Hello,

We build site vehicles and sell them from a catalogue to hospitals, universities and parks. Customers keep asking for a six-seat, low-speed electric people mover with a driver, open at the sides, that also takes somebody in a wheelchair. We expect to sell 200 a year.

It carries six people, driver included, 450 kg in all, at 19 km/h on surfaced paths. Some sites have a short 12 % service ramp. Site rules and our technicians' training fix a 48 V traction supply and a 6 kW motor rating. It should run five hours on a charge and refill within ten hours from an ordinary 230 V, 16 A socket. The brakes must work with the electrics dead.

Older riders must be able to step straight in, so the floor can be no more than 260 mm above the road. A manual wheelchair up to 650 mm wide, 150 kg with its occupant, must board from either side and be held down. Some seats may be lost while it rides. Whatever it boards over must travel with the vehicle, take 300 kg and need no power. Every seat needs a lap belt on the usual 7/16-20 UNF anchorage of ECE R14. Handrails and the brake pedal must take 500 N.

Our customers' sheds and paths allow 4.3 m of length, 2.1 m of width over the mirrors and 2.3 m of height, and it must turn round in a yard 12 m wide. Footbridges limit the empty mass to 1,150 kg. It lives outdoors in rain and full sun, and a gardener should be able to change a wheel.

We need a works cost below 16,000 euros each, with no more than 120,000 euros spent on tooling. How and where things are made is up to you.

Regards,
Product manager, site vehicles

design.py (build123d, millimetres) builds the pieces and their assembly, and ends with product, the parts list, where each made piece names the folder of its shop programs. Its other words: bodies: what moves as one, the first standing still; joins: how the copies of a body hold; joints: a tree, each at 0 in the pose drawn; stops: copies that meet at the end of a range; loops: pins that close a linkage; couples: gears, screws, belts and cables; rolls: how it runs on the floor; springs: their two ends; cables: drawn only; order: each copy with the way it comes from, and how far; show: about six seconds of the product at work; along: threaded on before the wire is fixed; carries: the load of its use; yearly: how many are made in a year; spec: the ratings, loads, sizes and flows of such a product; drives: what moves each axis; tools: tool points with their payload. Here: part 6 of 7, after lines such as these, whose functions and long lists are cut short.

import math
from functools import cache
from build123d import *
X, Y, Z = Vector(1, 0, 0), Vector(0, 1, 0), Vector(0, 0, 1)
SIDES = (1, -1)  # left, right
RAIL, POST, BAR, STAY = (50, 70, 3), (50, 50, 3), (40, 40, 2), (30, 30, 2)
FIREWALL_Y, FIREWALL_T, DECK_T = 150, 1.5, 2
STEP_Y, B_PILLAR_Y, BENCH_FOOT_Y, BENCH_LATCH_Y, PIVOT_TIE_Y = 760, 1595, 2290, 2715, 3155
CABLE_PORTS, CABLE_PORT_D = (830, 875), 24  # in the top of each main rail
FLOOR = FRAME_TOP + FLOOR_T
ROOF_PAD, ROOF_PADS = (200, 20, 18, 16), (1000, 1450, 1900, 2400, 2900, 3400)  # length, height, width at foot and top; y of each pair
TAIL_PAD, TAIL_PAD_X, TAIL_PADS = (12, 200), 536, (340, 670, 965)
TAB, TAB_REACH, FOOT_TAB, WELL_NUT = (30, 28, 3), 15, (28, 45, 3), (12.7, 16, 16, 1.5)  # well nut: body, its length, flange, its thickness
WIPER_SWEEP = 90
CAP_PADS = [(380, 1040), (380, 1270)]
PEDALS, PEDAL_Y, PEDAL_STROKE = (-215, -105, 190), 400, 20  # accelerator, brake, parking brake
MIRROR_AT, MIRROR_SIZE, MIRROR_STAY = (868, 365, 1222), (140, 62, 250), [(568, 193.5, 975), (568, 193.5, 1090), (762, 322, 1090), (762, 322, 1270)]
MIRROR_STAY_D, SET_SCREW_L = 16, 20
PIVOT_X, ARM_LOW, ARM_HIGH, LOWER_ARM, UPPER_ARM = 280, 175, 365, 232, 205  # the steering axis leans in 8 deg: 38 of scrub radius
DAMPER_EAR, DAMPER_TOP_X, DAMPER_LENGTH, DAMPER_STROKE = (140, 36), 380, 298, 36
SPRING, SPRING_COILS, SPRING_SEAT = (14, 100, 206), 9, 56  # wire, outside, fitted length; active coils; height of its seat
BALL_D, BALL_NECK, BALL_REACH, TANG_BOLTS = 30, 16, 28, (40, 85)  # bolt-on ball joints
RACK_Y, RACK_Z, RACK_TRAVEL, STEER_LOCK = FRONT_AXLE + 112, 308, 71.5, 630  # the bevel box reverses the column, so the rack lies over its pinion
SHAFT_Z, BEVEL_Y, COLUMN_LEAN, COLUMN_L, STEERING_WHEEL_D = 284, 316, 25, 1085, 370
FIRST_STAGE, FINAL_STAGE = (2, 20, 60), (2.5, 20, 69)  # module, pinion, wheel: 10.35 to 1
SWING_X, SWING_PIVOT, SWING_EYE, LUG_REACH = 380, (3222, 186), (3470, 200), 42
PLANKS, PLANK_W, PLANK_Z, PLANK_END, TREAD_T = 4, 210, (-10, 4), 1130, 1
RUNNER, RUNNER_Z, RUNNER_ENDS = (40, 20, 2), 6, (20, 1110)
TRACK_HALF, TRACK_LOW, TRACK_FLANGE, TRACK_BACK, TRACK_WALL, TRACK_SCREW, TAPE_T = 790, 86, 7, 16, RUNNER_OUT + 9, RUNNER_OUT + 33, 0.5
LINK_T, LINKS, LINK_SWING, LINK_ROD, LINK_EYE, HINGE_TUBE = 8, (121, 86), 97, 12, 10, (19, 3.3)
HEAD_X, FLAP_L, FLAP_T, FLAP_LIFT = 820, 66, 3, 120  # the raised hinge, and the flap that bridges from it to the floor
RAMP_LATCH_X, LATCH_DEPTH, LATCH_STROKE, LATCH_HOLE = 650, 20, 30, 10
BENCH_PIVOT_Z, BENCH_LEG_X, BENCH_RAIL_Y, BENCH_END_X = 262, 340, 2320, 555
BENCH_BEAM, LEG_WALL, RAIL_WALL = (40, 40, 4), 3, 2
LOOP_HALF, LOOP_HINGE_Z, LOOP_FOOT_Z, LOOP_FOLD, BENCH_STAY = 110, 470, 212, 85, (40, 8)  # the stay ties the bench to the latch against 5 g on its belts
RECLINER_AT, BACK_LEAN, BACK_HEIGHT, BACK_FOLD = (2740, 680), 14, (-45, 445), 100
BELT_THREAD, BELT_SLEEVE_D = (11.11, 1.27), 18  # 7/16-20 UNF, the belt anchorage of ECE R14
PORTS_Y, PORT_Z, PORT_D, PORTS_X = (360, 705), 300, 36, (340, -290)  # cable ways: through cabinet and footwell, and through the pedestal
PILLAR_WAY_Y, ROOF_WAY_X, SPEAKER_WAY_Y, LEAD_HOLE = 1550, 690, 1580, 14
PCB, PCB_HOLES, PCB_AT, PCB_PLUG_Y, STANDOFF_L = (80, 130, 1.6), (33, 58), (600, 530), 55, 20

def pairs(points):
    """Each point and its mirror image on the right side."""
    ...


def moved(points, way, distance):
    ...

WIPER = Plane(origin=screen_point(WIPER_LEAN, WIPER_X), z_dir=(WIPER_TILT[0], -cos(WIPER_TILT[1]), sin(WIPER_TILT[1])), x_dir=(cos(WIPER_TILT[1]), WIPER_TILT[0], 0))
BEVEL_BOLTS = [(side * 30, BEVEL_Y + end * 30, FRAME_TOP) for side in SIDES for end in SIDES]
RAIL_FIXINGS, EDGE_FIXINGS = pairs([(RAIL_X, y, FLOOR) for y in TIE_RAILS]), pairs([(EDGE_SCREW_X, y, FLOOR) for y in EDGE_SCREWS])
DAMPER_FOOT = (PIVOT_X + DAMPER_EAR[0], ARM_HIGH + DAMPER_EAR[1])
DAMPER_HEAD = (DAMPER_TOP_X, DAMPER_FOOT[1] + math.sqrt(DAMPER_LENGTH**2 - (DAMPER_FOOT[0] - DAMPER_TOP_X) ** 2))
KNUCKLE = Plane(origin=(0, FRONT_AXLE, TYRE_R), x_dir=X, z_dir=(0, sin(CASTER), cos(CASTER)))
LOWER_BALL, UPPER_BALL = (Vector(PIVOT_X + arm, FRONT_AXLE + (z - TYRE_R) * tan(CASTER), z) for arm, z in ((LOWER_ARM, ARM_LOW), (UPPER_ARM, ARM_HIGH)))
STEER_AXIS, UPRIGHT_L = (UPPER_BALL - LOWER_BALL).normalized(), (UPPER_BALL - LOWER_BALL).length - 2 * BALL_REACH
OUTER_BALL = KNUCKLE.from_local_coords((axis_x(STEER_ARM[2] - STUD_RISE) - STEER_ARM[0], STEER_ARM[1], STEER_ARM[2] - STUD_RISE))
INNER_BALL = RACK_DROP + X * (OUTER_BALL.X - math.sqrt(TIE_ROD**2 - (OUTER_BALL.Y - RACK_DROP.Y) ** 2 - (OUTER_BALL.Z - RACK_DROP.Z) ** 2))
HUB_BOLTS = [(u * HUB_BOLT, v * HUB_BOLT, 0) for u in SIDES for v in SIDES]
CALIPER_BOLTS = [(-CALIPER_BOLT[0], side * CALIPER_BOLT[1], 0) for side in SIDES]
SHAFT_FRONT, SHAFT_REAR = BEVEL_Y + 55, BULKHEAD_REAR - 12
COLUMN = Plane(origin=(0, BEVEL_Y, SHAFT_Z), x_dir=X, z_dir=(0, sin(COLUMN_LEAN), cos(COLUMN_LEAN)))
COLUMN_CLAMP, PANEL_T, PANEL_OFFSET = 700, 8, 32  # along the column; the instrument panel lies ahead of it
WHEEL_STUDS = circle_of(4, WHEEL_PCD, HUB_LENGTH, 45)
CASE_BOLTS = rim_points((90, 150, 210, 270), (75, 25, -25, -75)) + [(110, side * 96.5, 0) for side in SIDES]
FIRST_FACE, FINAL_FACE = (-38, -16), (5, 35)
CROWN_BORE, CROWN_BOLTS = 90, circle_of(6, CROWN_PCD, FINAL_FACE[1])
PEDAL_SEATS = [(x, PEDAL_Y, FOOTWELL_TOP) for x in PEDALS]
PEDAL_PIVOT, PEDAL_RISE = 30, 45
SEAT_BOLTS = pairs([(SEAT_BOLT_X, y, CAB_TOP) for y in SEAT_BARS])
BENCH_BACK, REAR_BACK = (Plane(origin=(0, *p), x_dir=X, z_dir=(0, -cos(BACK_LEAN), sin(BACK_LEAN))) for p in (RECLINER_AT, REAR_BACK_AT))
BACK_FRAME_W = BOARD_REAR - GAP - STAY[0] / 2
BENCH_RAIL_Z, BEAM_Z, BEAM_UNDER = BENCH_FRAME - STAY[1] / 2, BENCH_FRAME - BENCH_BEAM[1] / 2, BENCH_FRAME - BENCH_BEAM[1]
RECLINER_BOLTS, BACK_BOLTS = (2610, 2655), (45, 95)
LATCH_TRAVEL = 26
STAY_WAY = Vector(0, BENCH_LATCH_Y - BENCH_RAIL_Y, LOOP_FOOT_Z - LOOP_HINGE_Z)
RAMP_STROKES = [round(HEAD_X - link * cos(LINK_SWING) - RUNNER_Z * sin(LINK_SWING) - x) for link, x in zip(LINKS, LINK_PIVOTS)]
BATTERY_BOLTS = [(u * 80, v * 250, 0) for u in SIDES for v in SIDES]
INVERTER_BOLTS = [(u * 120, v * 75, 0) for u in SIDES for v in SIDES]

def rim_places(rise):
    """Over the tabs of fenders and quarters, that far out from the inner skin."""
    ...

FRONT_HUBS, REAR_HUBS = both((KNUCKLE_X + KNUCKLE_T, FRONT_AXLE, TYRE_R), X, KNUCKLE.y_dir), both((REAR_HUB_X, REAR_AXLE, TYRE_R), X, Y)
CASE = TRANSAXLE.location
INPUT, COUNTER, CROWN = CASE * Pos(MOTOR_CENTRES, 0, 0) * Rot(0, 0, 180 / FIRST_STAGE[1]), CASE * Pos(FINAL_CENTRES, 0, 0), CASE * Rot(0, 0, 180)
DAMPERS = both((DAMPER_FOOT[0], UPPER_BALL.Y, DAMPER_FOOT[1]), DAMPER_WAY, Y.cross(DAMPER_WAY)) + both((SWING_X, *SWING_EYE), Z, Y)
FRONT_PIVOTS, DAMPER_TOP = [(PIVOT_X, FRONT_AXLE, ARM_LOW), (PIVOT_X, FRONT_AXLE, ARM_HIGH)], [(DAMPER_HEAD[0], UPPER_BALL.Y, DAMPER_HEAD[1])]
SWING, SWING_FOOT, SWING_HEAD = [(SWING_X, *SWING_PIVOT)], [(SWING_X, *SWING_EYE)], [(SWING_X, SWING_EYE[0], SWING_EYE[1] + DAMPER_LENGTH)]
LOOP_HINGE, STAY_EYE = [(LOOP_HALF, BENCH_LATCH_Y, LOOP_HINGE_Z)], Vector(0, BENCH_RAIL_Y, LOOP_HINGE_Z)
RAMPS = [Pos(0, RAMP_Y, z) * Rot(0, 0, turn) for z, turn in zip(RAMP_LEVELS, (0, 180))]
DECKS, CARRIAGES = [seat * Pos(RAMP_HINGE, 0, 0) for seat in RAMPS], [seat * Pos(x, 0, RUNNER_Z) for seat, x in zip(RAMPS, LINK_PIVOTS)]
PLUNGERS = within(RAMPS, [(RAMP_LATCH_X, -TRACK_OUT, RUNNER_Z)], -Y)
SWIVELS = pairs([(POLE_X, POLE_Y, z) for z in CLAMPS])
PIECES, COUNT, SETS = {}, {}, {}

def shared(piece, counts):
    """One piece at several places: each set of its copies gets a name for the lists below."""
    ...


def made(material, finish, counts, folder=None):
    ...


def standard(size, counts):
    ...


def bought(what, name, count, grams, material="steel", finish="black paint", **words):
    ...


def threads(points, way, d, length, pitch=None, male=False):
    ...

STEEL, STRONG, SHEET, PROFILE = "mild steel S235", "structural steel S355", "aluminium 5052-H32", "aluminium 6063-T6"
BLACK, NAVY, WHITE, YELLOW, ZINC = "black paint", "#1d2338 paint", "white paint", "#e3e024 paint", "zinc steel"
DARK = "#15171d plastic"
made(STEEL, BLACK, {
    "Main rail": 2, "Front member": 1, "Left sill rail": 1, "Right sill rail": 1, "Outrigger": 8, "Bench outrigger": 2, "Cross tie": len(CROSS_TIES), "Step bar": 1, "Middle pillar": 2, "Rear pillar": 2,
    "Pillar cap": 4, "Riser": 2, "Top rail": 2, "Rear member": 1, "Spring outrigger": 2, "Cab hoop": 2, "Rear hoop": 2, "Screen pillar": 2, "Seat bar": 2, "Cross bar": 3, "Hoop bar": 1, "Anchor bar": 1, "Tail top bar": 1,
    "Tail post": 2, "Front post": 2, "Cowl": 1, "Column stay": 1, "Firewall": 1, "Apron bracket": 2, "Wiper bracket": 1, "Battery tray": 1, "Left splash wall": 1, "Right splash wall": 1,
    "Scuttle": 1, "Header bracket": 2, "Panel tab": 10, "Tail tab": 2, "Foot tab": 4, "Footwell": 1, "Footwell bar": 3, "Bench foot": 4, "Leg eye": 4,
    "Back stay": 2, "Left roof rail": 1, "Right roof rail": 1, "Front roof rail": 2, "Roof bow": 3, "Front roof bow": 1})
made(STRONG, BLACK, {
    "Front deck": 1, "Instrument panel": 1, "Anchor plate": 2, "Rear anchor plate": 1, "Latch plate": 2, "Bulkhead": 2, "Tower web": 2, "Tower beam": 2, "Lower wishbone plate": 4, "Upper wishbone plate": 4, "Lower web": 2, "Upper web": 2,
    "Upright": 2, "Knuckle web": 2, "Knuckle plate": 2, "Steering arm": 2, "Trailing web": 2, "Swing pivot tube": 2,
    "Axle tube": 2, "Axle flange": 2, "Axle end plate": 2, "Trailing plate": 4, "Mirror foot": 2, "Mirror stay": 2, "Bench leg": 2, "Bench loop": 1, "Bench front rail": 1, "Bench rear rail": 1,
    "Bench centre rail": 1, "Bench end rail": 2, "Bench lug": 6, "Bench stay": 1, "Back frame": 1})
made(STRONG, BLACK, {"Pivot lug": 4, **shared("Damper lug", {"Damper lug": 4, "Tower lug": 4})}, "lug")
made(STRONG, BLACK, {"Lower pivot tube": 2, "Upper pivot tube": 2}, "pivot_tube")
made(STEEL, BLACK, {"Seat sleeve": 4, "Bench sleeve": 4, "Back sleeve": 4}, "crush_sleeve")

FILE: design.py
made(STRONG, ZINC, {"Pivot sleeve": 6, "Slide": 4, "Carriage bar": 4, "Long link": 2, "Short link": 2, "Pivot rod": 2, "Hinge rod": 2})
made(STRONG, YELLOW, {"Arm hoop base": 2, "Arm hoop": 2, "Pole": 2, "Loop handle": 2})
made(STEEL, "steel", {"Gear spacer": 1})
made("case-hardening steel 16MnCr5", "steel", {"Input shaft": 1, "Countershaft": 1, "First gear wheel": 1, "Final gear wheel": 1})
made("alloy steel 42CrMo4", "steel", {"Half shaft": 2})
made("aluminium 6061-T6", "aluminium", {"Motor side case": 1, "Far side case": 1})
made("aluminium 6061-T6", BLACK, {"Pole socket": 4})
made(SHEET, "aluminium", {"Toe plate": 2, "Kerb": 4, "Flap": 2, "Flap eye": 4, "Front floor": 1, "Rear floor": 1, "Inverter plate": 1, "Bench pan": 1})
made(SHEET, BLACK, {"Floor rail": 2, "Hatch": 1})
made(SHEET, YELLOW, {"Edge strip": 2})
made(SHEET, "#b8bcc2 paint", {"Bench back board": 1, "Rear back board": 1})
made(SHEET, WHITE, {"Front liner": 1, "Middle liner": 1, "Rear liner": 1})
made(SHEET, NAVY, {"Cabinet base": 1, "Cabinet wall": 1, "Cabinet lid": 1, "Cabinet lid side": 2, "Pedestal cover": 1, "Left console": 1, "Right console": 1, "Console side": 2, "Outer console side": 2,
                   "Console lid": 2, "Vent hood": 1, "Partition": 1, "Rear cover": 1, "Rear hatch": 1, "Quarter trim": 2, "Fender filler": 2, "Quarter filler": 2})
made(PROFILE, "#1b1c20 paint", {"Front track": 1, "Rear track": 1})
made(PROFILE, "aluminium", {"Hinge tube": 2, "Plank": 2 * PLANKS, "Runner": 4, "Flap peg": 4})
made(PROFILE, WHITE, {"Sill": 2})
made(PROFILE, NAVY, {"Middle pillar cover": 2, "Rear pillar cover": 2})
made("ASA", "white plastic", {"Roof": 1, "Front lip": 1, "Left front spat": 1, "Right front spat": 1, "Left rear spat": 1, "Right rear spat": 1, "Pillar head": 4, "Long boss": 6, "Short boss": 6, "Fender block": 4})
made("ASA", "#1d2338 plastic", {"Screen surround": 1, "Apron": 1, "Tow cap": 1, "Left fender": 1, "Right fender": 1, "Left quarter": 1, "Right quarter": 1, "Lower tail panel": 1, "Upper tail panel": 1, "Dash": 1})
made("ASA", "#3c3d4f plastic", {"Nose": 1})
made("ASA", "#4a5570 plastic", {"Roof cap": 1})
made("acrylic", "clear", {"Left deflector": 1, "Right deflector": 1, "Side screen": 2})
made("rubber EPDM", "#9aa3ad plastic", {"Front mat": 1, "Rear mat": 1})
made("rubber EPDM", "#1d2338 plastic", {"Step mat": 1})
made("foam", "#c3c6cb plastic", {"Bench cushion": 1, "Rear cushion": 1, "Bench back": 1, "Rear back": 1})
made("foam", "#c8582a plastic", {"Orange bench pad": 1}, "bench_pad")
made("foam", "#e0ae28 plastic", {"Yellow bench pad": 1}, "bench_pad")
made("foam", "#0f5a66 plastic", {"Teal bench pad": 1}, "bench_pad")
made("foam", "#c8582a plastic", {"Orange rear pad": 1}, "rear_pad")
made("foam", "#e0ae28 plastic", {"Yellow rear pad": 1}, "rear_pad")
made("spring steel", BLACK, {"Front spring": 2, "Rear spring": 2})
made("FR4", "green", {"Control board": 1})

# Bolts are of class 8.8. Each screw in a tapped hole or rivet nut, and each plain nut but the wheels', is set with thread locker.
standard("ISO4017 M12x190", {"Pivot bolt": 4, "Swing bolt": 2})
standard("ISO4017 M12x70", {"Loop bolt": 2})
standard("ISO4017 M12x65", {"Bench pivot bolt": 2})
standard("ISO4017 M12x60", {"Lower eye bolt": 4, "Upper eye bolt": 6, **shared("Damper bolt", {"Tower bolt": 2, "Rear damper bolt": 4})})
standard("ISO4017 M12x40", {"Bench stay bolt": 1})
standard("ISO4017 M10x40", {"Crown bolt": 6})
standard("ISO4017 M10x25", {"Rear hub bolt": 8, "Knuckle bolt": 12, "Axle bolt": 8})
standard("ISO4017 M8x45", {"Seat bolt": 4, "Recliner bolt": 4, "Back bolt": 4})
standard("ISO4017 M8x25", {"Rack bolt": 3})
standard("ISO4017 M8x20", {"Foot bolt": 4, "Stay bolt": 4, "Arm hoop screw": 8})
standard("ISO4017 M8x16", {"Column bolt": 4, "Bevel box bolt": 4, "Battery bolt": 8})
standard("ISO4017 M6x16", {"Inverter bolt": 4})
standard("ISO4762 M10x16", {"Roof bolt": 4})
standard("ISO4762 M8x200", {"Motor screw": 4})
standard("ISO4762 M8x25", {"Case screw": len(CASE_BOLTS), "Pole foot screw": 2, "Pole head screw": 2})
standard("ISO4762 M8x20", {"Stop screw": 4})
standard("ISO4762 M8x16", {"Front roof bolt": 2, "Carriage screw": 2})
standard("ISO4762 M6x16", {"Track screw": 8})
standard("ISO4762 M5x16", {"Display screw": 2})
standard("ISO4762 M5x10", {"Lamp screw": 9, "Handle screw": 2, "Wiper screw": 3})
standard("ISO4762 M3x6", {"Board screw": 4})
standard(f"ISO4026 M8x{SET_SCREW_L}", {"Mirror set screw": 2})
standard("ISO10642 M8x20", {"Floor latch screw": 4})
standard("ISO10642 M6x16", {"Floor rail screw": 4, "Anchor screw": 8})
standard("ISO7380 M6x50", {"Side screen screw": 4})
standard("ISO7380 M6x25", {"Panel screw": 12})
standard("ISO7380 M6x16", {"Edge screw": len(EDGE_FIXINGS), "Plate screw": 4, "Pedal screw": 6, "Mirror screw": 4})
standard("TAPPING 4.8x19", {"Fender foot screw": 4})
standard("TAPPING 4.8x13", {"Wiper bracket screw": 4, "Footwell screw": 4, "Latch screw": 8, "Inlet screw": 2, "Pedestal screw": 8, "Partition screw": 4,
                            "Deflector screw": 6, "Apron screw": 4, "Spat screw": 12,
                            **shared("Unit screw", {"Unit screw": 24, "Reservoir screw": 2}), **shared("Hatch screw", {"Hatch screw": 4, "Rear hatch screw": 4})})
standard("ISO7040 M12", {"Pivot nut": 4, "Lower eye nut": 4, "Upper eye nut": 6, "Swing nut": 2, **shared("Damper nut", {"Tower nut": 2, "Rear damper nut": 4}),
                          **shared("Bench pivot nut", {"Bench pivot nut": 2, "Loop nut": 3})})
standard("ISO7040 M8", {"Rack nut": 3})
standard("ISO7040 M6", {"Earth nut": 1, "Side screen nut": 4})
standard("ISO4032 M12x1.5", {"Wheel nut": 16})
standard("ISO4032 M8", {"Wiper nut": 1})
standard("ISO4035 M14x1.5", {"Steering wheel nut": 1})
standard("ISO2338 8x20", shared("Case dowel", {"Case dowel": 2, "Axle dowel": 4}))
standard("ISO2338 6x50", {"Swivel pin": 4})
standard("ISO2338 4x18", {"Hinge pin": 4})
standard(f"STANDOFF M3x{STANDOFF_L}", {"Standoff": 4})
standard("STUD M6x16", {"Earth stud": 1})
standard("BEARING 6204", {"Input bearing outer": 2, "Input bearing inner": 2})
standard("BEARING 6205", {"Counter bearing outer": 2, "Counter bearing inner": 2})

ORIGIN = [(0, 0, 0)]
for name, grams in (("Axle bearing outer", 115), ("Axle bearing inner", 75)):
    bought("ball bearing 6008, 40 x 68 x 15", name, 2, grams, finish="steel")
for name, count in (("Rivet nut", 20), ("Roof rivet nut", 2)):
    bought("flush rivet nut M8", name, count, 5, finish=ZINC, threads=threads(ORIGIN, Z, 8, 15))
for name, count in shared("Small rivet nut", {"Floor rivet nut": 14, "Track rivet nut": 8, "Riser rivet nut": 4, "Mirror rivet nut": 4, "Pedal rivet nut": 6}).items():
    bought("flush rivet nut M6", name, count, 3, finish=ZINC, threads=threads(ORIGIN, Z, 6, 13))
bought("all-metal lock nut M12, DIN 980", "Ball stud nut", 4, 16, finish=ZINC, threads=threads(ORIGIN, Z, 12, 10.8, 1.75))
bought("all-metal lock nut M20 x 1.5, DIN 980", "Axle nut", 2, 64, finish=ZINC, threads=threads(ORIGIN, Z, 20, 18, 1.5))
GROMMET_COUNTS = (shared("Grommet", {"Firewall grommet": 6, "Splash wall grommet": 2, "Pedestal grommet": 2, "Partition grommet": 2, "Pillar grommet": 2, "Liner grommet": 1}) | {"Rail grommet": 4}
                  | shared("Port grommet", {"Footwell grommet": 2, "Cabinet grommet": 2}))
for (name, count), hole in zip(GROMMET_COUNTS.items(), (LEAD_HOLE, CABLE_PORT_D, PORT_D)):
    bought(f"cable grommet for a hole of {hole}", name, count, round(hole / 12), "rubber EPDM", "black rubber")
bought("edge grommet for a tube of 50 x 70", "Rail guard", 2, 9, "rubber EPDM", "black rubber")
bought("T-section lid seal, joined into a frame", "Lid seal", 1, 80, "rubber EPDM", "black rubber")
bought("nylon spacer 6.4 x 20 x 28", "Side screen spacer", 4, 9, "PA6", DARK)
bought("large washer M6, ISO 7093", "Side screen washer", 4, 3, finish=ZINC)
bought("two-chamber brake fluid reservoir 0.2 l with level switch 12 V", "Brake reservoir", 1, 280, "PP", "#e6e6e2 plastic")
for name in ("Lower bush", "Upper bush"):
    bought("flanged plain bush 20 x 24 x 35", name, 4, 8, "PA6", DARK)
bought("flanged rubber bush 20 x 38 x 35 with sliding liner", "Swing bush", 4, 40, "rubber NR", "black rubber")
for name, count in shared("Ball joint", {"Lower ball joint": 2, "Upper ball joint": 2}).items():
    bought("bolt-on suspension ball joint 30, stud M16 x 1.5", name, count, 620)
bought("bolt-on suspension ball joint 30, stud M16 x 1.5", "Ball joint stud", 4, 200, finish="steel", threads=threads([(0, 0, BALL_REACH)], Z, 16, 24, 1.5, True))
# The eyes of the dampers each hold a bush on a steel sleeve, which the bolt clamps; drawn solid
bought("coil-over damper, 72 stroke", "Damper", 4, 1100, threads=threads([(0, 0, 36)], Z, 48, 60, 1.5, True))
bought("coil-over damper, 72 stroke", "Damper rod", 4, 650, finish="chrome")
bought("coil-over damper, 72 stroke", "Bump rubber", 4, 30, "rubber PU", "black rubber")
bought("spring seat M48 x 1.5 with pinch clamp", "Spring seat", 4, 190, "aluminium", "aluminium", threads=threads([(0, 0, -12)], Z, 48, 18, 1.5))
for name, grams, finish in (("Rack housing", 1500, "aluminium"), ("Rack", 1550, "steel"), ("Steering pinion", 230, "steel")):
    bought("steering rack and pinion, 143 stroke", name, 1, grams, finish=finish)
bought("tie rod with two ball joints", "Tie rod", 2, 420)
bought("tie rod with two ball joints", "Ball stud", 4, 75, finish="steel", threads=threads([(0, 0, -10)], -Z, 12, 15, 1.75, True))
bought("steering shaft, a universal joint and a pinch clamp at each end", "Steering shaft", 1, 2400)
bought("bevel gearbox 1:1", "Bevel box", 1, 1500, "aluminium", "aluminium", threads=threads(moved(BEVEL_BOLTS, Z, DECK_T), Z, 8, 20))
for name in ("Bevel input", "Bevel output"):
    bought("bevel gearbox 1:1", name, 1, 170, finish="steel")
bought("steering column with stalk switch and pinch clamp", "Column jacket", 1, 2200)
bought("steering column with stalk switch and pinch clamp", "Column shaft", 1, 2500, finish="steel", threads=threads([(0, 0, COLUMN_L - 11)], Z, 14, 12, 1.5, True))
bought("steering wheel 370 with horn push", "Steering wheel", 1, 1600, finish=DARK)
bought("sealed wheel hub unit 4 x 100", "Hub carrier", 4, 1200, finish="steel", threads=threads(HUB_BOLTS, Z, 10, 13))
bought("sealed wheel hub unit 4 x 100", "Hub", 4, 1600, finish="steel", threads=threads(WHEEL_STUDS, Z, 12, 26, 1.5, True))
bought("brake disc 224 x 10", "Brake disc", 2, 2850, "cast iron", "cast iron")
bought("hydraulic brake caliper with pads", "Caliper", 2, 1800, "cast iron", ZINC, threads=threads(CALIPER_BOLTS, Z, 10, 16))
bought("drum brake 180 with parking lever", "Drum brake", 2, 2000)
bought("brake drum 180", "Brake drum", 2, 3150, "cast iron", "cast iron")
# Load index 68 is 315 kg at road speed; under 20 km/h the tyre makers allow 1.42 times that at 3.2 bar, 447 kg, and a front tyre bears 410 laden
bought("wheel 12 x 4 with tyre 135/80R12", "Rim", 4, 5000, finish="#8d9096 paint")
bought("wheel 12 x 4 with tyre 135/80R12", "Tyre", 4, 4800, "rubber", "black rubber")
bought("magnetic oil plug M12 x 1.5", "Oil plug", 1, 25, finish=ZINC, threads=threads(ORIGIN, -Z, 12, 12, 1.5, True))
bought("gearbox breather M12 x 1.5", "Breather", 1, 22, finish=ZINC, threads=threads(ORIGIN, -Z, 12, 12, 1.5, True))
# The lips press on their shafts by their garter springs; drawn as fitted, simplified. Flange sealant closes the case's joint and the faces under motor and axle flanges.
bought("lip seal 20 x 34 x 7", "Input seal", 1, 8, "rubber NBR", "black rubber")
bought("lip seal 30 x 52 x 7", "Axle seal", 2, 16, "rubber NBR", "black rubber")
bought("bevel planetary differential", "Differential", 1, 3400, "cast iron", "cast iron", threads=threads(moved(CROWN_BOLTS, -Z, FINAL_FACE[1] - FINAL_FACE[0]), -Z, 10, 13))
bought("bevel planetary differential", "Side gear", 2, 450, finish="steel")
bought("AC traction motor 48 V 6 kW, 67 N m peak, with encoder and winding sensor", "Motor stator", 1, 22000, "aluminium", "aluminium")
bought("AC traction motor 48 V 6 kW, 67 N m peak, with encoder and winding sensor", "Motor rotor", 1, 8900, finish="steel")
bought("flush wheelchair belt reel", "Wheelchair belt", 4, 850, finish="#d5d8dc paint")
bought("index plunger M16 x 1.5 with rest position and interlock switch", "Ramp latch", 2, 55, finish=ZINC, threads=threads(ORIGIN, -Z, 16, TRACK_BACK, 1.5, True))
bought("index plunger M16 x 1.5 with rest position and interlock switch", "Ramp latch pin", 2, 50, finish=DARK)
bought("self-adhesive nylon wear tape 19 x 0.5", "Slide tape", 4, 17, "PA6", "white plastic")
bought("self-adhesive anti-slip grit sheet 1 mm", "Tread", 2, 1100, "PVC", DARK)
bought("lithium-ion battery module 48 V 5.4 kWh with protection board and thermistors", "Traction battery", 2, 52000, finish="#5b6068 paint", threads=threads(BATTERY_BOLTS, Z, 8, 18))
bought("service disconnect with fuse 48 V 200 A", "Service disconnect", 1, 450, "PA6", "#e2661c plastic")
bought("covered fuse holder with fuse 58 V 40 A", "Charger fuse", 1, 70, "PA6", DARK)
bought("covered fuse holder with fuse 58 V 15 A", "Converter fuse", 1, 70, "PA6", DARK)
bought("enclosed residual-current breaker with overcurrent trip, 230 V 16 A 30 mA", "Mains breaker", 1, 160, "PA6", "#e6e6e2 plastic")
bought("contactor 400 A, coil 12 V 6 W", "Contactor", 2, 430, "PA6", DARK)
bought("precharge relay 20 A, coil 12 V 2 W", "Precharge relay", 1, 90, "PA6", DARK)
bought("precharge resistor 47 ohm 50 W", "Precharge resistor", 1, 110, "aluminium", "aluminium")
bought("DC converter 48 V to 12 V 400 W", "Converter", 1, 1600, "aluminium", "aluminium")
bought("fuse and relay box 12 V", "Fuse box", 1, 500, "PA6", DARK)
bought("sealed lead battery 12 V 20 Ah", "Auxiliary battery", 1, 6500, "ABS", DARK)
bought("sealed isolating charger 100-240 V AC to 48 V 1500 W with serial port", "Charger", 1, 5200, "aluminium", "aluminium")
bought("sealed motor inverter 48 V 400 A, IP65, with terminal boots", "Inverter", 1, 4400, "aluminium", "aluminium", threads=threads(INVERTER_BOLTS, Z, 6, 14))
for name, what, finish in (("Key switch", "key switch 12 V 10 A", "chrome"), ("Direction switch", "two-pole selector switch 12 V 2 A", DARK), ("Emergency stop", "emergency stop button 12 V 10 A", "#c0281e plastic")):
    bought(what + ", 22 mm", name, 1, 70, "PA6", finish, threads=threads(ORIGIN, -Z, 22, 16, 1.5, True))
bought("panel nut M22 x 1.5", "Panel nut", 3, 3, "PA6", DARK, threads=threads(ORIGIN, Z, 22, 5, 1.5))
bought("speed and charge display 12 V 3 W with serial port", "Display", 1, 380, "ABS", DARK, threads=threads(pairs([(60, 0, 0)]), -Y, 5, 12))
bought("LED headlamp 12 V 20 W", "Headlamp", 2, 850, "aluminium", "chrome", threads=threads([(0, end * 55, 0) for end in SIDES], Z, 5, 12))
bought("LED headlamp 12 V 20 W", "Headlamp bezel", 2, 40, "ABS", DARK)
bought("LED headlamp 12 V 20 W", "Headlamp lens", 2, 110, "PC", "#eef3f8 plastic")
bought("LED turn lamp 12 V 3 W", "Turn lamp", 2, 140, "ABS", "chrome", threads=threads([(0, end * 25, 0) for end in SIDES], Z, 5, 12))
bought("LED turn lamp 12 V 3 W", "Turn lamp lens", 2, 25, "PC", "#e9ddd2 plastic")
bought("LED tail, stop and turn lamp 12 V 5 W, self-adhesive", "Tail lamp", 2, 180, "PC", "#b3201c plastic")
bought("LED side marker 12 V 1 W, self-adhesive", "Side marker", 2, 22, "PC", "#e9ecef plastic")
bought("disc horn and reversing alarm 12 V 36 W", "Horn", 1, 230, threads=threads(ORIGIN, Z, 5, 12))
bought("satellite position receiver 12 V 1 W, self-adhesive", "Antenna", 1, 130, "ABS", "#8e96a6 plastic")
bought("loudspeaker with amplifier 12 V 10 W, self-adhesive", "Loudspeaker", 2, 380, "ABS", DARK)
for base, pedal, what in (("Accelerator base", "Accelerator", "sprung accelerator pedal with two-channel sensor 5 V"), ("Brake pedal base", "Brake pedal", "sprung brake pedal with tandem master cylinder and two-pole switch"),
                          ("Parking pedal base", "Parking pedal", "push-push parking brake pedal with ratchet and switch")):
    bought(what, base, 1, 900)
    bought(what, pedal, 1, 350)
bought("toggle latch with key lock", "Toggle latch", 4, 35, "stainless steel 304", "chrome")
bought("charging inlet 230 V 16 A", "Charging inlet", 1, 210, "PA6", "#e6e6e2 plastic")
bought("bow handle 110", "Bow handle", 1, 90, "stainless steel 304", "chrome", threads=threads(pairs([(55, 0, 0)]), Z, 5, 11))
bought("driver's seat with lap belt", "Driver seat", 1, 14000, finish="#1b2030 plastic", threads=threads([(x, y, 0) for x, y, _ in SEAT_BOLTS], Z, 8, 18))
bought("wiper gear motor 12 V 40 W with park switch", "Wiper motor", 1, 1300)
bought("wiper gear motor 12 V 40 W with park switch", "Wiper spindle", 1, 190, finish="steel", threads=threads([(0, 0, 29.5)], Z, 8, 10, male=True))
bought("sprung wiper arm with blade 500", "Wiper arm", 1, 330)
bought("sprung wiper arm with blade 500", "Wiper blade", 1, 110, "rubber", "black rubber")
bought("outside mirror with clamp for a 16 mm stay", "Mirror", 2, 650, "ABS", "#1b2030 plastic", threads=threads([(*tuple(Vector(MIRROR_STAY[3]) - Vector(MIRROR_AT) + Y * 30)[:2], 0)], -Y, 8, 23))
bought("outside mirror with clamp for a 16 mm stay", "Mirror glass", 2, 105, "glass", "chrome")
bought("inside mirror, self-adhesive", "Inner mirror", 1, 200, "ABS", "#39425c plastic")
bought("flush sprung seat floor latch 25 kN", "Floor latch", 1, 3400, finish="#d5d8dc paint")
bought("flush sprung seat floor latch 25 kN", "Floor latch bolt", 1, 160, finish=ZINC)
for side, hand in zip(SIDES, ("Left", "Right")):
    what, x = f"seat recliner with its own brake, {hand.lower()} hand", side * (BENCH_END_X + 15)
    bought(what, f"{hand} recliner", 1, 1400, finish=DARK, threads=threads([(x, y, BENCH_RAIL_Z) for y in RECLINER_BOLTS], X * side, 8, 18))
    bought(what, f"{hand} recliner arm", 1, 750, threads=threads([(x, v, BACK_FRAME_W) for v in BACK_BOLTS], X * side, 8, 18))
for seat, count, length in (("Bench", 3, BENCH_BEAM[0]), ("Rear", 2, STAY[1])):
    d, pitch = BELT_THREAD
    bought("retracting lap belt", f"{seat} belt", count, 600, finish=DARK)
    bought(f"threaded weld sleeve 7/16-20 UNF, 18 x {length}", f"{seat} belt sleeve", 2 * count, round(1.25 * length), threads=threads(ORIGIN, Z, d, length, pitch))
for name, count in shared("Buckle", {"Bench buckle": 3, "Rear buckle": 2}).items():
    bought("lap belt buckle", name, count, 220, finish=DARK)

for name, count in shared("Belt bolt", {"Bench belt bolt": 6, "Rear belt bolt": 4}).items():
    bought("belt anchor bolt 7/16-20 UNF x 25", name, count, 30, finish=ZINC, threads=threads(ORIGIN, -Z, BELT_THREAD[0], 25, BELT_THREAD[1], True))
for name, grams in (("Swivel sleeve", 130), ("Tube clamp", 190)):
    bought("locking swivel T-clamp 34 to 28 with lever and its own detent brake", name, 4, grams, "aluminium")
bought("double-sided adhesive foam block 25 x 140 x 40", "Cap pad", 2 * len(CAP_PADS), 25, "foam", DARK)
bought("rubber glazing strip 18 x 18, 550 long", "Screen pad", 2, 210, "rubber CR", "black rubber")
bought("rubber glazing strip 18 x 18, 960 long", "Scuttle strip", 1, 380, "rubber CR", "black rubber")
bought("rubber glazing packer 40 x 24 x 18", "Header pad", 2, 20, "rubber CR", "black rubber")
bought("windscreen bonding cord 4 x 14", "Glazing bead", 1, 260, "rubber CR", "black rubber")
bought("wiper spindle grommet 22 for a hole of 32", "Spindle grommet", 1, 10, "rubber EPDM", "black rubber")
bought("rubber wedge strip 18 x 20, 200 long", "Roof pad", 2 * len(ROOF_PADS), 80, "rubber CR", "black rubber")
bought("rubber strip 12 x 30, 200 long", "Tail pad", 2 * len(TAIL_PADS), 85, "rubber CR", "black rubber")
bought("rubber well nut M6", "Well nut", 12, 5, "rubber EPDM", "black rubber", threads=threads([(0, 0, WELL_NUT[3])], -Z, 6, WELL_NUT[1] + WELL_NUT[3]))
for name, grams in (("Front welt", 40), ("Rear welt", 26)):
    bought("rubber wheel-arch welt 6", name, 2, grams, "rubber EPDM", "black rubber")
bought("laminated windscreen 5 mm", "Windscreen", 1, 13000, "glass", "clear")
bought("rolled rain curtain with self-adhesive holders", "Rain curtain", 4, 1300, "PVC", "#23283a plastic")


def every(*names):
    """All copies of each set or piece named; a copy's own name stands for itself."""
    return [copy for name in names for copy in (SETS.get(name) or [f"{name}-{k + 1}" for k in range(COUNT.get(name, 0))] or [name])]


def of(k, *names, among=2):
    """The copies on the left (0) or the right (1); among=4 picks one of the four corners."""
    return [copy for name in names for copy in every(name)[k::among]]


HANDS, CORNERS = ("left", "right"), ("left front", "right front", "left rear", "right rear")

# ---------------------------------------------------------------- Bodies and joins
BODIES = {
    "frame": every("Main rail"),
    "rear axle": every("Motor side case", "Far side case", "Case screw", "Case dowel", "Axle dowel", "Oil plug", "Breather", "Axle bearing outer", "Counter bearing outer", "Input bearing outer", "Motor stator", "Input seal",
                       "Motor screw", "Axle tube", "Axle flange", "Axle bolt", "Axle seal", "Axle end plate", "Trailing plate", "Trailing web", "Swing pivot tube", "Swing bush", "Drum brake",
                       "Rear hub bolt", "Hub carrier-3", "Hub carrier-4") + every("Rear damper bolt")[:2] + every("Rear damper nut")[:2],
    "motor rotor": every("Motor rotor", "Input shaft", "Input bearing inner"),
    "countershaft": every("Countershaft", "First gear wheel", "Gear spacer", "Counter bearing inner"),
    "differential": every("Differential", "Final gear wheel", "Crown bolt", "Axle bearing inner"),
    "steering wheel": every("Steering wheel", "Steering wheel nut", "Column shaft", "Bevel input"),
    "steering shaft": every("Steering shaft", "Bevel output", "Steering pinion"),
    "rack": every("Rack") + every("Ball stud")[:2] + every("Ball stud nut")[:2],
    "accelerator": every("Accelerator"), "brake pedal": every("Brake pedal"), "parking pedal": every("Parking pedal"),
    "wiper": every("Wiper arm", "Wiper spindle", "Wiper blade", "Wiper nut"),
    "bench latch": every("Floor latch bolt"),
    "bench": every("Bench front rail", "Bench rear rail", "Bench centre rail", "Bench end rail", "Bench sleeve", "Leg eye-1", "Leg eye-2", "Bench leg", "Bench lug", "Loop bolt", "Bench stay bolt", "Loop nut",
                   "Bench pan", "Bench cushion", "Bench belt sleeve", "Bench belt", "Bench buckle", "Bench belt bolt", "Left recliner", "Right recliner", "Recliner bolt"),
    "bench loop": every("Bench loop", "Leg eye-3", "Leg eye-4"), "bench stay": every("Bench stay"),
    "bench back": every("Back frame", "Back sleeve", "Left recliner arm", "Right recliner arm", "Back bolt", "Bench back board", "Bench back", "Orange bench pad", "Yellow bench pad", "Teal bench pad"),
}
for k, hand in enumerate(HANDS):
    BODIES |= {
        f"{hand} lower arm": of(k, "Lower pivot tube", "Lower bush", "Lower wishbone plate", "Lower web", "Lower ball joint", "Lower eye bolt", "Lower eye nut"),
        f"{hand} upper arm": of(k, "Upper pivot tube", "Upper bush", "Upper wishbone plate", "Upper web", "Upper ball joint", "Upper eye bolt", "Upper eye nut"),
        f"{hand} knuckle": of(k, "Upright", "Knuckle web", "Ball joint stud", "Knuckle plate", "Steering arm", "Knuckle bolt", "Caliper") + every(f"Hub carrier-{k + 1}", f"Ball stud-{k + 3}", f"Ball stud nut-{k + 3}"),
        f"{hand} tie rod": of(k, "Tie rod"),
        f"{hand} front wheel": of(k, "Hub", "Rim", "Tyre", "Wheel nut", among=4) + of(k, "Brake disc"),
        f"{hand} rear wheel": of(k + 2, "Hub", "Rim", "Tyre", "Wheel nut", among=4) + of(k, "Brake drum", "Half shaft", "Side gear", "Axle nut"),
        f"{hand} ramp latch": of(k, "Ramp latch pin"),
        f"{hand} carriage": of(k, "Slide", "Carriage bar", "Carriage screw"),
        f"{hand} links": of(k, "Pivot rod", "Hinge rod", "Hinge pin") + every(("Long link", "Short link")[k]),
        f"{hand} ramp": of(k, "Hinge tube", "Plank", "Toe plate", "Kerb", "Runner", "Tread"),
        f"{hand} handle": of(k, "Loop handle", "Tube clamp"),
        f"{hand} flap": of(k, "Flap", "Flap eye", "Flap peg"),
    }
for k, corner in enumerate(CORNERS):
    BODIES |= {f"{corner} damper": of(k, "Damper", "Spring seat", among=4), f"{corner} damper rod": of(k, "Damper rod", "Bump rubber", among=4)}


def joined(kind, *couples):
    """Joins copy to copy; the shorter list is gone through again, so that left stays with left."""
    lists = [[every(*([side] if isinstance(side, str) else side)) for side in couple] for couple in couples]
    return [[a[k % len(a)], b[k % len(b)], kind] for a, b in lists for k in range(max(len(a), len(b)))]


def across(bars, ends):
    """Each bar with each of the ends."""
    return [(bar, ends) for bar in every(*bars)]


SILL_RAILS, ROOF_RAILS = ["Left sill rail", "Right sill rail"], ["Left roof rail", "Right roof rail"]
FENDERS, QUARTERS, SPLASH_WALLS = ["Left fender", "Right fender"], ["Left quarter", "Right quarter"], ["Left splash wall", "Right splash wall"]
FRONT_SPATS, REAR_SPATS = ["Left front spat", "Right front spat"], ["Left rear spat", "Right rear spat"]
JOINS = [
    # MIG welds; TIG in aluminium
    *joined("weld", ("Front member", "Main rail"), (["Outrigger", "Bench outrigger"], "Main rail"), (every("Outrigger")[2:] + ["Bench outrigger"], SILL_RAILS), *across(["Cross tie", "Rear anchor plate", "Bulkhead"], "Main rail"),
            ("Latch plate", "Main rail"), *across(["Cross tie-4", "Cross tie-5"], "Latch plate"), ("Rear anchor plate", "Cross tie-6"), ("Rear belt sleeve", "Anchor bar"),
            ("Middle pillar", SILL_RAILS), ("Middle pillar", every("Outrigger")[2:4]), ("Pillar cap", ["Middle pillar", "Rear pillar"]), ("Riser", "Main rail"), ("Top rail", "Riser"), ("Rear member", "Top rail"),
            ("Rear pillar", "Rear member"), ("Spring outrigger", "Top rail"), ("Rear hoop", "Spring outrigger"), ("Rear hoop", "Rear member"), ("Tail post", "Rear hoop"),
            *across(["Hoop bar", "Anchor bar"], "Rear hoop"), *across([*every("Cross bar")[1:], "Tail top bar"], "Tail post"), ("Anchor bar", "Rear member"), ("Hoop bar", "Spring outrigger"), ("Front deck", "Main rail"), ("Front deck", "Front member"),
            ("Front deck", every("Outrigger")[:2]), ("Cab hoop", "Front deck"), ("Cab hoop", every("Outrigger")[2:4]), *across(["Seat bar"], "Cab hoop"), ("Front post", "Front member"), ("Cowl", "Front post"),
            *across(["Cowl", "Cross bar-1", "Firewall"], "Screen pillar"), ("Firewall", "Front post"), ("Firewall", "Cowl"), ("Column stay", "Cowl"), ("Instrument panel", "Column stay"),
            ("Step bar", ["Front member", "Outrigger-2", "Front deck"]), ("Anchor plate", "Main rail"), ("Anchor plate", SILL_RAILS), ("Tower web", "Main rail"), *across(["Bulkhead"], "Tower web"),
            *across(["Bulkhead"], "Tower beam"), ("Tower lug", "Tower beam"),
            ("Seat sleeve", ["Seat bar-1"] * 2 + ["Seat bar-2"] * 2), ("Bench sleeve", "Bench end rail"), ("Back sleeve", "Back frame"), ("Footwell bar", "Footwell"),
            ("Apron bracket", "Firewall"), ("Battery tray", "Bulkhead"), (SPLASH_WALLS, "Front deck"), (SPLASH_WALLS, "Battery tray"),
            ("Scuttle", "Firewall"), ("Header bracket", "Cross bar-1"), ("Panel tab", ["Cab hoop", "Cab hoop", "Rear hoop", "Tail post", "Rear hoop"]), ("Tail tab", "Tail post"),
            ("Foot tab", ["Front deck", "Front deck", *SILL_RAILS]), ("Fender filler", "Pedestal cover"), ("Quarter filler", "Quarter trim"), ("Pivot lug", every("Outrigger")[6:]), ("Damper lug", "Spring outrigger"),
            ("Lower wishbone plate", "Lower pivot tube"), ("Lower wishbone plate", "Lower web"), ("Upper wishbone plate", "Upper pivot tube"), ("Upper wishbone plate", "Upper web"),
            ("Knuckle web", "Upright"), ("Knuckle web", "Knuckle plate"), ("Steering arm", "Knuckle web"), ("Steering arm", "Knuckle plate"), ("Axle flange", "Axle tube"), ("Axle end plate", "Axle tube"),
            ("Trailing plate", "Axle tube"), ("Trailing plate", "Swing pivot tube"), ("Trailing plate", "Trailing web"), ("Slide", "Carriage bar"), ("Slide", every("Carriage bar")[2:] + every("Carriage bar")[:2]),
            ("Long link", "Pivot rod-1"), ("Short link", "Pivot rod-2"), ("Plank", "Hinge tube"), (every("Plank")[2:], every("Plank")[:-2]), ("Kerb", every("Plank")[-2:] + every("Plank")[:2]),
            ("Kerb", "Runner"), ("Kerb", "Toe plate"), ("Plank", "Toe plate"), ("Flap eye", "Flap"), ("Flap peg", "Flap"),
            ("Cabinet base", "Cabinet wall"), ("Cabinet lid side", "Cabinet lid"), ("Vent hood", "Cabinet base"), (["Console side", "Outer console side"], ["Left console", "Right console"]), ("Mirror stay", "Mirror foot"),
            ("Leg eye", ["Bench leg", "Bench loop", "Bench loop"]), ("Bench leg", "Bench front rail"), ("Bench lug", ["Bench rear rail"] * 4 + ["Bench front rail"] * 2), ("Bench belt sleeve", "Bench rear rail"),
            *across(["Bench front rail", "Bench rear rail"], ["Bench end rail", "Bench centre rail"]), ("Quarter trim", "Rear cover"), ("Arm hoop", "Arm hoop base"),
            *across(["Roof bow"], ROOF_RAILS), ("Front roof rail", "Roof bow-1"), ("Front roof rail", "Front roof bow")),
    *joined("crimp", ("Rivet nut", ["Bench outrigger", "Bench outrigger", *SILL_RAILS, *["Hoop bar"] * 2, *["Anchor bar"] * 4, "Screen pillar", *["Rear hoop"] * 2, *["Tail top bar"] * 2]),
            ("Floor rivet nut", ["Main rail"] * 2 + SILL_RAILS * 5), ("Track rivet nut", ["Main rail"] * 2 + SILL_RAILS * 2), ("Riser rivet nut", "Riser"), ("Mirror rivet nut", "Screen pillar"),
            ("Pedal rivet nut", "Footwell"), ("Roof rivet nut", ROOF_RAILS)),
    *joined("press", ("Lower bush", "Lower pivot tube"), ("Upper bush", "Upper pivot tube"), ("Swing bush", "Swing pivot tube"), ("Case dowel", "Far side case"), ("Axle dowel", ["Motor side case", "Far side case"]),
            *((f"{shaft} bearing outer", ["Motor side case", "Far side case"]) for shaft in ("Axle", "Counter", "Input")), ("Axle bearing inner", "Differential"), ("Counter bearing inner", "Countershaft"),
            ("Input bearing inner", "Input shaft"), ("Input seal", "Motor stator"), ("Axle seal", "Axle flange"), ("Standoff", "Cabinet base"), ("Earth stud", "Front deck"),
            (of(0, "Hinge pin"), "Long link"), (of(1, "Hinge pin"), "Short link"), ("Hinge pin", "Hinge rod"), ("Swivel pin", "Swivel sleeve"), ("Swivel pin", "Pole"), ("Bump rubber", "Damper rod")),
    # Grommets button into their holes
    *joined("press", ("Rail grommet", "Front deck"), ("Firewall grommet", "Firewall"), ("Footwell grommet", "Footwell"), ("Cabinet grommet", "Cabinet base"), ("Pedestal grommet", "Pedestal cover"),
            ("Partition grommet", "Partition"), ("Pillar grommet", "Middle pillar cover"), ("Liner grommet", "Front liner"), ("Splash wall grommet", SPLASH_WALLS), ("Rail guard", "Main rail"),
            ("Well nut", ["Panel tab", "Tail tab"]), ("Spindle grommet", "Windscreen")),
    *joined("clamp", ("Steering shaft", ["Bevel output", "Steering pinion"]), ("Column shaft", "Bevel input"), ("Spring seat", "Damper"), ("Tube clamp", "Loop handle")),
    *joined("rests", ("Console lid", ["Left console", "Right console"])),
    # Elastic polyurethane adhesive; solvent cement between ASA pieces, contact adhesive on foam, and their own tape on self-adhesive parts
    *joined("glue", ("Lid seal", "Cabinet wall"), ("Plank", "Tread"), ("Slide tape", ["Rear track", "Front track", "Front track", "Rear track"]),
            ("Front mat", "Front floor"), ("Rear mat", "Rear floor"), ("Step mat", "Front deck"), ("Dash", "Cowl"), ("Bench pan", ["Bench front rail", "Bench rear rail"]), ("Bench cushion", "Bench pan"),
            ("Bench back board", "Back frame"), ("Bench back", "Bench back board"), (["Orange bench pad", "Yellow bench pad", "Teal bench pad"], "Bench back"), ("Rear cushion", "Rear cover"),
            ("Rear back board", "Back stay"), ("Rear back", "Rear back board"), (["Orange rear pad", "Yellow rear pad"], "Rear back"), ("Pole socket", "Pole"),
            *across(["Middle liner", "Rear liner"], ROOF_RAILS), ("Front liner", "Front roof rail"), ("Roof pad", ["Front liner"] * 4 + ["Middle liner"] * 4 + ["Rear liner"] * 4), ("Roof pad", "Roof"), ("Cap pad", "Roof"), ("Cap pad", "Roof cap"),
            ("Antenna", "Roof cap"), ("Screen pad", "Screen pillar"), ("Scuttle strip", "Scuttle"), ("Header pad", "Header bracket"), (["Screen pad", "Scuttle strip", "Header pad", "Glazing bead"], "Screen surround"),
            ("Windscreen", "Glazing bead"), ("Nose", "Firewall"), ("Tow cap", "Apron"),
            ("Front lip", ["Front member", "Main rail"]), ("Fender block", FENDERS), ("Front welt", FRONT_SPATS), ("Rear welt", REAR_SPATS),
            ("Long boss", FRONT_SPATS * 2 + REAR_SPATS), ("Short boss", FRONT_SPATS + REAR_SPATS * 2), ("Sill", SILL_RAILS), ("Tail pad", "Tail post"), ("Tail pad", ["Lower tail panel"] * 4 + ["Upper tail panel"] * 2),
            ("Tail lamp", "Lower tail panel"), (["Headlamp lens", "Headlamp bezel"], "Headlamp"), ("Turn lamp lens", "Turn lamp"),
            ("Middle pillar cover", "Middle pillar"), ("Rear pillar cover", "Rear pillar"), ("Pillar head", ["Middle pillar cover", "Rear pillar cover"]),
            ("Side screen", "Middle pillar cover"), ("Side marker", "Middle pillar cover"), ("Rain curtain", ["Middle pillar cover", "Rear pillar cover"]), ("Loudspeaker", "Partition"), ("Inner mirror", "Cross bar-1")),
]


# ---------------------------------------------------------------- Motion
def joint(kind, moves, carrier, point, axis, span=None, name=None, **words):
    return {"name": name or moves, "type": kind, "on": carrier, "moves": moves, "at": list(Vector(point)), "axis": list(axis), **({"range": span} if span else {}), **words}


def swing_range(pivot, foot, head):
    """Droop and bump of an arm, where its damper's piston reaches the ends of its stroke."""
    a, b = math.dist(pivot, foot), math.dist(pivot, head)
    spread = lambda length: math.degrees(math.acos((a * a + b * b - length * length) / (2 * a * b)))
    return [round(spread(DAMPER_LENGTH) - spread(DAMPER_LENGTH + end * DAMPER_STROKE), 2) for end in SIDES]


WISHBONE_RANGE, SWING_RANGE = swing_range((PIVOT_X, ARM_HIGH), DAMPER_FOOT, DAMPER_HEAD), swing_range(SWING_PIVOT, SWING_EYE, SWING_HEAD[0][1:])
TOE_DROP, RAMP_SLOPE, LINKS_HALFWAY, BENCH_TUMBLE, HANDLE_SWING = 4, 10.2, 60, 90.2, 180
JOINTS = [
    joint("hinge", "rear axle", "frame", (0, *SWING_PIVOT), X, SWING_RANGE, "rear suspension"),
    joint("hinge", "differential", "rear axle", CASE.position, X),
    joint("hinge", "countershaft", "rear axle", COUNTER.position, X),
    joint("hinge", "motor rotor", "rear axle", INPUT.position, X),
    joint("hinge", "steering wheel", "frame", COLUMN.origin + COLUMN.z_dir * COLUMN_CLAMP, COLUMN.z_dir, [-STEER_LOCK, STEER_LOCK]),
    joint("hinge", "steering shaft", "frame", (0, SHAFT_REAR, SHAFT_Z), Y),
    joint("slide", "rack", "frame", (0, RACK_Y, RACK_Z), -X, [-RACK_TRAVEL, RACK_TRAVEL]),
    # Pedals and the bench's latch are sprung back inside their units, and the parking pedal's ratchet holds it down
    *(joint("hinge", name, "frame", Vector(seat) + Z * PEDAL_PIVOT, X, [0, PEDAL_STROKE], holds_by="hand") for name, seat in zip(("accelerator", "brake pedal", "parking pedal"), PEDAL_SEATS)),
    joint("hinge", "wiper", "frame", WIPER.origin, WIPER.z_dir, [0, WIPER_SWEEP]),
    joint("slide", "bench latch", "frame", (0, BENCH_LATCH_Y + 30, FLOOR - 3), Y, [0, LATCH_TRAVEL], holds_by="hand"),
    # Upright the floor latch holds the bench, tumbled its own weight; it takes two hands, about 200 N
    joint("hinge", "bench", "frame", (0, BENCH_FOOT_Y, BENCH_PIVOT_Z), X, [0, BENCH_TUMBLE], after={"bench latch": LATCH_TRAVEL, "bench back": BACK_FOLD}, holds_by="hand"),
    # The loop hangs by its weight: down into the latch, or flat against the tumbled bench, which leaves 1130 for a wheelchair
    joint("hinge", "bench loop", "bench", (0, *LOOP_HINGE[0][1:]), -X, [0, LOOP_FOLD], after={"bench latch": LATCH_TRAVEL, "bench back": BACK_FOLD, "bench": BENCH_TUMBLE},
          holds_by=["Floor latch bolt-1", "Bench loop-1"]),
    joint("hinge", "bench stay", "bench", STAY_EYE, X),
    joint("hinge", "bench back", "bench", BENCH_BACK.origin, X, [0, BACK_FOLD], holds_by=["Left recliner-1", "Left recliner arm-1"]),
]
STOPS = [
    *({"joint": "rear suspension", "at": end, "between": ["Damper-3", "Damper rod-3"]} for end in SWING_RANGE),
    *({"joint": "rack", "at": end * RACK_TRAVEL, "between": ["Rack-1", "Rack housing-1"]} for end in SIDES),
    *({"joint": name.lower(), "at": end, "between": [f"{name}-1", f"{name} base-1"]} for name in ("Accelerator", "Brake pedal", "Parking pedal") for end in (0, PEDAL_STROKE)),
    *({"joint": "bench latch", "at": end, "between": ["Floor latch bolt-1", "Floor latch-1"]} for end in (0, LATCH_TRAVEL)),
    {"joint": "bench", "at": 0, "between": ["Bench loop-1", "Floor latch-1"]},
    *({"joint": "bench loop", "at": end, "between": ["Bench loop-1", "Bench stay-1"]} for end in (0, LOOP_FOLD)),
    {"joint": "bench", "at": BENCH_TUMBLE, "between": ["Bench cushion-1", "Front mat-1"]},
    *({"joint": "bench back", "at": end, "between": ["Left recliner arm-1", "Left recliner-1"]} for end in (0, BACK_FOLD)),
]
LOOPS, SPRINGS = [{"between": ["bench stay", "bench loop"], "at": list(STAY_EYE + STAY_WAY), "axis": list(X), "type": "slot", "along": list(STAY_WAY.normalized())}], []
for k, (side, hand) in enumerate(zip(SIDES, HANDS)):
    here = lambda p: [side * Vector(p).X, Vector(p).Y, Vector(p).Z]
    ramp, out = RAMPS[k].position, {f"{hand} ramp latch": LATCH_STROKE, f"{hand} carriage": RAMP_STROKES[k]}
    JOINTS += [
        joint("hinge", f"{hand} upper arm", "frame", here(FRONT_PIVOTS[1]), -Y * side, WISHBONE_RANGE, f"{hand} suspension"),
        joint("hinge", f"{hand} lower arm", "frame", here(FRONT_PIVOTS[0]), -Y * side),
        joint("ball", f"{hand} knuckle", f"{hand} lower arm", here(LOWER_BALL), here(STEER_AXIS)),
        joint("ball", f"{hand} tie rod", "rack", here(INNER_BALL), KNUCKLE.z_dir),
        joint("hinge", f"{hand} front wheel", f"{hand} knuckle", FRONT_HUBS[k].position, X),
        joint("hinge", f"{hand} rear wheel", "rear axle", REAR_HUBS[k].position, X),
        joint("hinge", f"{hand} handle", "frame", SWIVELS[k], -Z * side, [0, HANDLE_SWING], holds_by=[f"Swivel sleeve-{k + 1}", f"Tube clamp-{k + 1}"]),
        joint("slide", f"{hand} ramp latch", "frame", PLUNGERS[k].position, -Y * side, [0, LATCH_STROKE], holds_by=[f"Ramp latch-{k + 1}", f"Ramp latch pin-{k + 1}"]),
        joint("slide", f"{hand} carriage", "frame", ramp + Z * RUNNER_Z, X * side, [0, RAMP_STROKES[k]], after={f"{hand} ramp latch": LATCH_STROKE}),
        # The toe is let down, and the links are raised until they lean on their stop, past centre. Links and ramp turn together while the toe slides on the road
        joint("hinge", f"{hand} links", f"{hand} carriage", CARRIAGES[k].position, -Y * side, [0, LINK_SWING], after=out | {f"{hand} ramp": TOE_DROP}, holds_by="hand"),
        joint("hinge", f"{hand} ramp", f"{hand} links", DECKS[k].position, Y * side, [0, LINK_SWING + RAMP_SLOPE], after=out | {f"{hand} links": LINK_SWING}, holds_by="hand"),
        # The flap is turned up on the way, and then let down on the floor's edge, where its pegs keep the links from falling back
        joint("hinge", f"{hand} flap", f"{hand} links", DECKS[k].position, Y * side, [0, FLAP_LIFT], after=out | {f"{hand} links": LINKS_HALFWAY, f"{hand} ramp": LINKS_HALFWAY + TOE_DROP}, holds_by="hand"),
    ]
    LOOPS += [{"between": [f"{hand} upper arm", f"{hand} knuckle"], "at": here(UPPER_BALL), "axis": here(STEER_AXIS), "type": "ball"},
              {"between": [f"{hand} tie rod", f"{hand} knuckle"], "at": here(OUTER_BALL), "axis": list(KNUCKLE.z_dir), "type": "ball"}]
    STOPS += [*({"joint": f"{hand} suspension", "at": end, "between": of(k, "Damper", "Damper rod", among=4)} for end in WISHBONE_RANGE),
              *({"joint": f"{hand} ramp latch", "at": end, "between": of(k, "Ramp latch pin", "Ramp latch")} for end in (0, LATCH_STROKE)),
              *({"joint": f"{hand} carriage", "at": end, "between": [f"Carriage screw-{k + 1}", screw]} for end, screw in zip((0, RAMP_STROKES[k]), of(k, "Stop screw"))),
              *({"joint": f"{hand} links", "at": end, "between": [BODIES[f"{hand} links"][-1], f"Carriage bar-{k + 1}"]} for end in (0, LINK_SWING)),
              {"joint": f"{hand} flap", "at": 0, "between": [f"Flap-{k + 1}", BODIES[f"{hand} links"][-1]]}]
for k, (corner, seat) in enumerate(zip(CORNERS, DAMPERS)):
    along, pin = lambda z: list((seat * Pos(0, 0, z)).position), (Y, X)[k // 2]
    JOINTS += [joint("hinge", f"{corner} damper", (f"{HANDS[k % 2]} upper arm", "rear axle")[k // 2], seat.position, pin),
               joint("slide", f"{corner} damper rod", f"{corner} damper", along(150), Plane(seat).z_dir, [-DAMPER_STROKE, DAMPER_STROKE])]
    LOOPS.append({"between": [f"{corner} damper rod", "frame"], "at": along(DAMPER_LENGTH), "axis": list(pin)})
    SPRINGS.append({"copy": every("Front spring", "Rear spring")[k], "from": [f"{corner} damper", along(SPRING_SEAT)], "to": [f"{corner} damper rod", along(SPRING_SEAT + SPRING[2])]})

COUPLES = [
    {"follows": "countershaft", "drive": "differential", "ratio": -FINAL_STAGE[2] / FINAL_STAGE[1], "between": ["Countershaft-1", "Final gear wheel-1"]},
    {"follows": "motor rotor", "drive": "countershaft", "ratio": -FIRST_STAGE[2] / FIRST_STAGE[1], "between": ["Input shaft-1", "First gear wheel-1"]},
    # The planet wheels let the rear wheels differ in a bend; 1 to 1 is straight ahead
    *({"follows": f"{hand} rear wheel", "drive": "differential", "ratio": 1, "between": [gear, "Differential-1"], "unit": True} for hand, gear in zip(HANDS, every("Side gear"))),
    {"follows": "steering shaft", "drive": "steering wheel", "ratio": -1, "between": ["Bevel output-1", "Bevel input-1"], "unit": True},
    {"follows": "rack", "drive": "steering shaft", "ratio": -RACK_TRAVEL / STEER_LOCK, "between": ["Rack-1", "Steering pinion-1"], "unit": True},
]


# ---------------------------------------------------------------- Order of assembly
def put(way, travel, *names):
    """One step; without a way it is the first of its group."""
    return {"put": every(*names), **({"from": list(way.normalized()), "travel": travel} if way else {})}


def first(*names):
    return put(None, 0, *names)


def along_path(moves, *names):
    return {"put": every(*names), "path": [list(move) for move in moves]}


def in_turn(way, travel, *names):
    return [put(way, travel, name) for name in names]


def singly(way, travel, *names):
    return in_turn(way, travel, *every(*names))


def from_sides(travel, *names, way=X):
    """The left copies come from that way, the right ones from its mirror image."""
    return [put(Vector(side * way.X, way.Y, way.Z), travel, *every(*names)[k::2]) for k, side in enumerate(SIDES)]


def from_ends(way, travel, *copies):
    return [put(way * end, travel, copy) for end, copy in zip(SIDES, copies)]


def group(name, *steps):
    return {"group": name, "steps": list(steps)}


def front_corner(k):
    out, hand = X * SIDES[k], HANDS[k]
    own = lambda *names: of(k, *names)
    arms = [group(f"{hand} {level.lower()} wishbone", first(*own(f"{level} pivot tube")), *from_ends(Y, 100, *own(f"{level} wishbone plate")), put(Z, 80, *own(f"{level} web")), *from_ends(Y, 50, *own(f"{level} bush")),
                  put(Y, 170, sleeve)) for level, sleeve in zip(("Lower", "Upper"), own("Pivot sleeve"))]
    axis, studs = Vector(SIDES[k] * STEER_AXIS.X, STEER_AXIS.Y, STEER_AXIS.Z), own("Ball joint stud")
    knuckle = group(f"{hand} knuckle", first(*own("Upright")), put(out, 40, *own("Knuckle web")), put(out, 40, *own("Knuckle plate")), put(KNUCKLE.y_dir, 80, *own("Steering arm")),
                    put(-axis, 40, *own("Lower ball joint"), studs[0]), put(axis, 40, *own("Upper ball joint"), studs[1]),
                    put(out, 40, *of(k, "Hub carrier", "Hub", among=4)), put(out, 80, *own("Brake disc")), put(-KNUCKLE.y_dir, 100, *own("Caliper")), put(-out, 40, *own("Knuckle bolt")))
    return [*arms, knuckle, put(out, 300, f"@{hand} lower wishbone"), put(out, 300, f"@{hand} upper wishbone"), put(out, 300, f"@damper {k + 1}"), put(out, 400, f"@{hand} knuckle")]


def axle_arm(k):
    out = X * SIDES[k]
    outer, inner = of(k, "Trailing plate")
    return group(f"{HANDS[k]} axle arm", first(*of(k, "Axle tube", "Swing pivot tube")), put(out, 250, inner), put(out, 250, *of(k, "Trailing web")), put(out, 250, outer), put(-out, 40, *of(k, "Axle flange")),
                 put(out, 40, *of(k, "Axle end plate")), *from_ends(out, 50, *of(k, "Swing bush")), put(out, 170, of(k, "Pivot sleeve")[2]), put(-out, 30, *of(k, "Axle seal")))


def ramp_unit(k):
    """Deck, flap and carriage are welded and finished apart, and then pinned together."""
    out, across_it, hand, own = X * SIDES[k], Y * SIDES[k], HANDS[k], lambda *names: of(k, *names)
    return [group(f"{hand} deck", first(*own("Hinge tube")), *in_turn(Z, 50, *own("Plank")), put(out, 50, *own("Toe plate")), *from_ends(across_it, 40, *own("Kerb")), *from_ends(across_it, 40, *own("Runner")),
                  put(Z, 50, *own("Tread"))),
            group(f"{hand} flap", first(*own("Flap")), put(-Z, 30, *own("Flap eye", "Flap peg"))),
            group(f"{hand} ramp", first(*own("Pivot rod")), *from_ends(across_it, 40, *BODIES[f"{hand} links"][-2:]), *from_ends(across_it, 40, *own("Slide")), put(Z, 50, *own("Carriage bar")),
                  put(-across_it, 30, *own("Carriage screw")), put(out, 60, f"@{hand} deck"), put(Z, 60, f"@{hand} flap"), put(Y, 900, *own("Hinge rod")), put(-Z, 30, *own("Hinge pin")))]


def bearing(shaft, k):
    return of(k, f"{shaft} bearing outer", f"{shaft} bearing inner")


def wheel_cover(k):
    """A spat is screwed to its fender or quarter on the bench; the two go on, and come off for a wheel change, as one."""
    out, panel, spat = X * SIDES[k % 2], (FENDERS + QUARTERS)[k], (FRONT_SPATS + REAR_SPATS)[k]
    glued = lambda shell, word: [copy for copy, other, _ in JOINS if other == f"{shell}-1" and word in copy]
    blocks = [put(-out, 40, *glued(panel, "block"))] if panel in FENDERS else []
    return [group(spat.lower(), first(spat), put(-out, 40, *glued(spat, "boss"))),
            group(panel.lower(), first(panel), *blocks, put(out, 60, f"@{spat.lower()}"), put(-out, 30, *of(k % 2, "Spat screw")[k // 2 * 3:][:3]), put(out + Z, 30, *glued(spat, "welt"))),
            put(out, 300, f"@{panel.lower()}")]


ORDER = [
    # Weld the frame
    first("Main rail"), put(-Y, 100, "Front member"), put(Z, 100, "Cross tie", "Outrigger", "Bench outrigger"), *from_sides(100, *SILL_RAILS), put(Z, 100, "Step bar", "Anchor plate", "Rear anchor plate", "Latch plate"),
    put(Z, 100, "Front deck", "Bulkhead", "Riser", "Middle pillar"), put(Z, 600, "Tower web"), put(Z, 100, "Tower beam"), put(-Z, 80, "Tower lug"),
    put(Y, 600, "Battery tray"), put(Z, 600, *SPLASH_WALLS), put(Y, 80, "Pivot lug"), put(Z, 100, "Cab hoop", "Front post", "Top rail"), put(Z, 100, "Seat bar", "Cowl", "Spring outrigger"),
    put(Y, 100, "Rear member"), put(-Z, 100, "Damper lug"), put(Z, 400, "Rear hoop", "Rear pillar"), put(Y, 100, "Tail post"), put(Y, 100, *every("Cross bar")[1:], "Tail top bar"), *from_sides(100, "Screen pillar"),
    put(Z, 100, "Cross bar-1", "Hoop bar", "Anchor bar", "Pillar cap", "Column stay", "Seat sleeve"), put(Z, 40, "Rear belt sleeve"), put(COLUMN.y_dir, 100, "Instrument panel"), put(-Y, 100, "Firewall"), put(-Y, 100, "Apron bracket", "Header bracket"),
    put(Z, 30, "Scuttle"), *from_sides(50, "Panel tab", "Tail tab", "Foot tab"), *(put(Plane(seat).z_dir, 25, nut) for seat, nut in zip(rim_places(0), every("Well nut"))),
    put(Z, 40, "Rivet nut", "Floor rivet nut", "Rail grommet"), put(-Z, 40, "Track rivet nut", "Earth stud"), put(-Y, 30, "Riser rivet nut"), put(Y, 20, "Mirror rivet nut"), put(Y, 20, "Firewall grommet", "Rail guard"),
    put(-Y, 10, "Splash wall grommet"),
    # Transaxle and rear axle. Each shaft takes both its bearings on the bench press. The wheels reach between them, so the three shafts are meshed in a lifting jig and lowered as one.
    # The case halves are warmed to 90 C to go over the bearings, so no force passes the balls
    *(group(f"damper {k + 1}", first(*of(k, "Damper", "Damper rod", "Bump rubber", among=4)), *in_turn(-Plane(seat).z_dir, 300, every("Front spring", "Rear spring")[k], every("Spring seat")[k])) for k, seat in enumerate(DAMPERS)),
    group("input shaft", first("Input shaft"), put(-X, 40, *bearing("Input", 1)), put(X, 80, *bearing("Input", 0))),
    group("differential", first("Differential", "Side gear"), put(X, 80, "Final gear wheel"), put(X, 60, "Crown bolt"), put(-X, 40, *bearing("Axle", 1)), put(X, 40, *bearing("Axle", 0))),
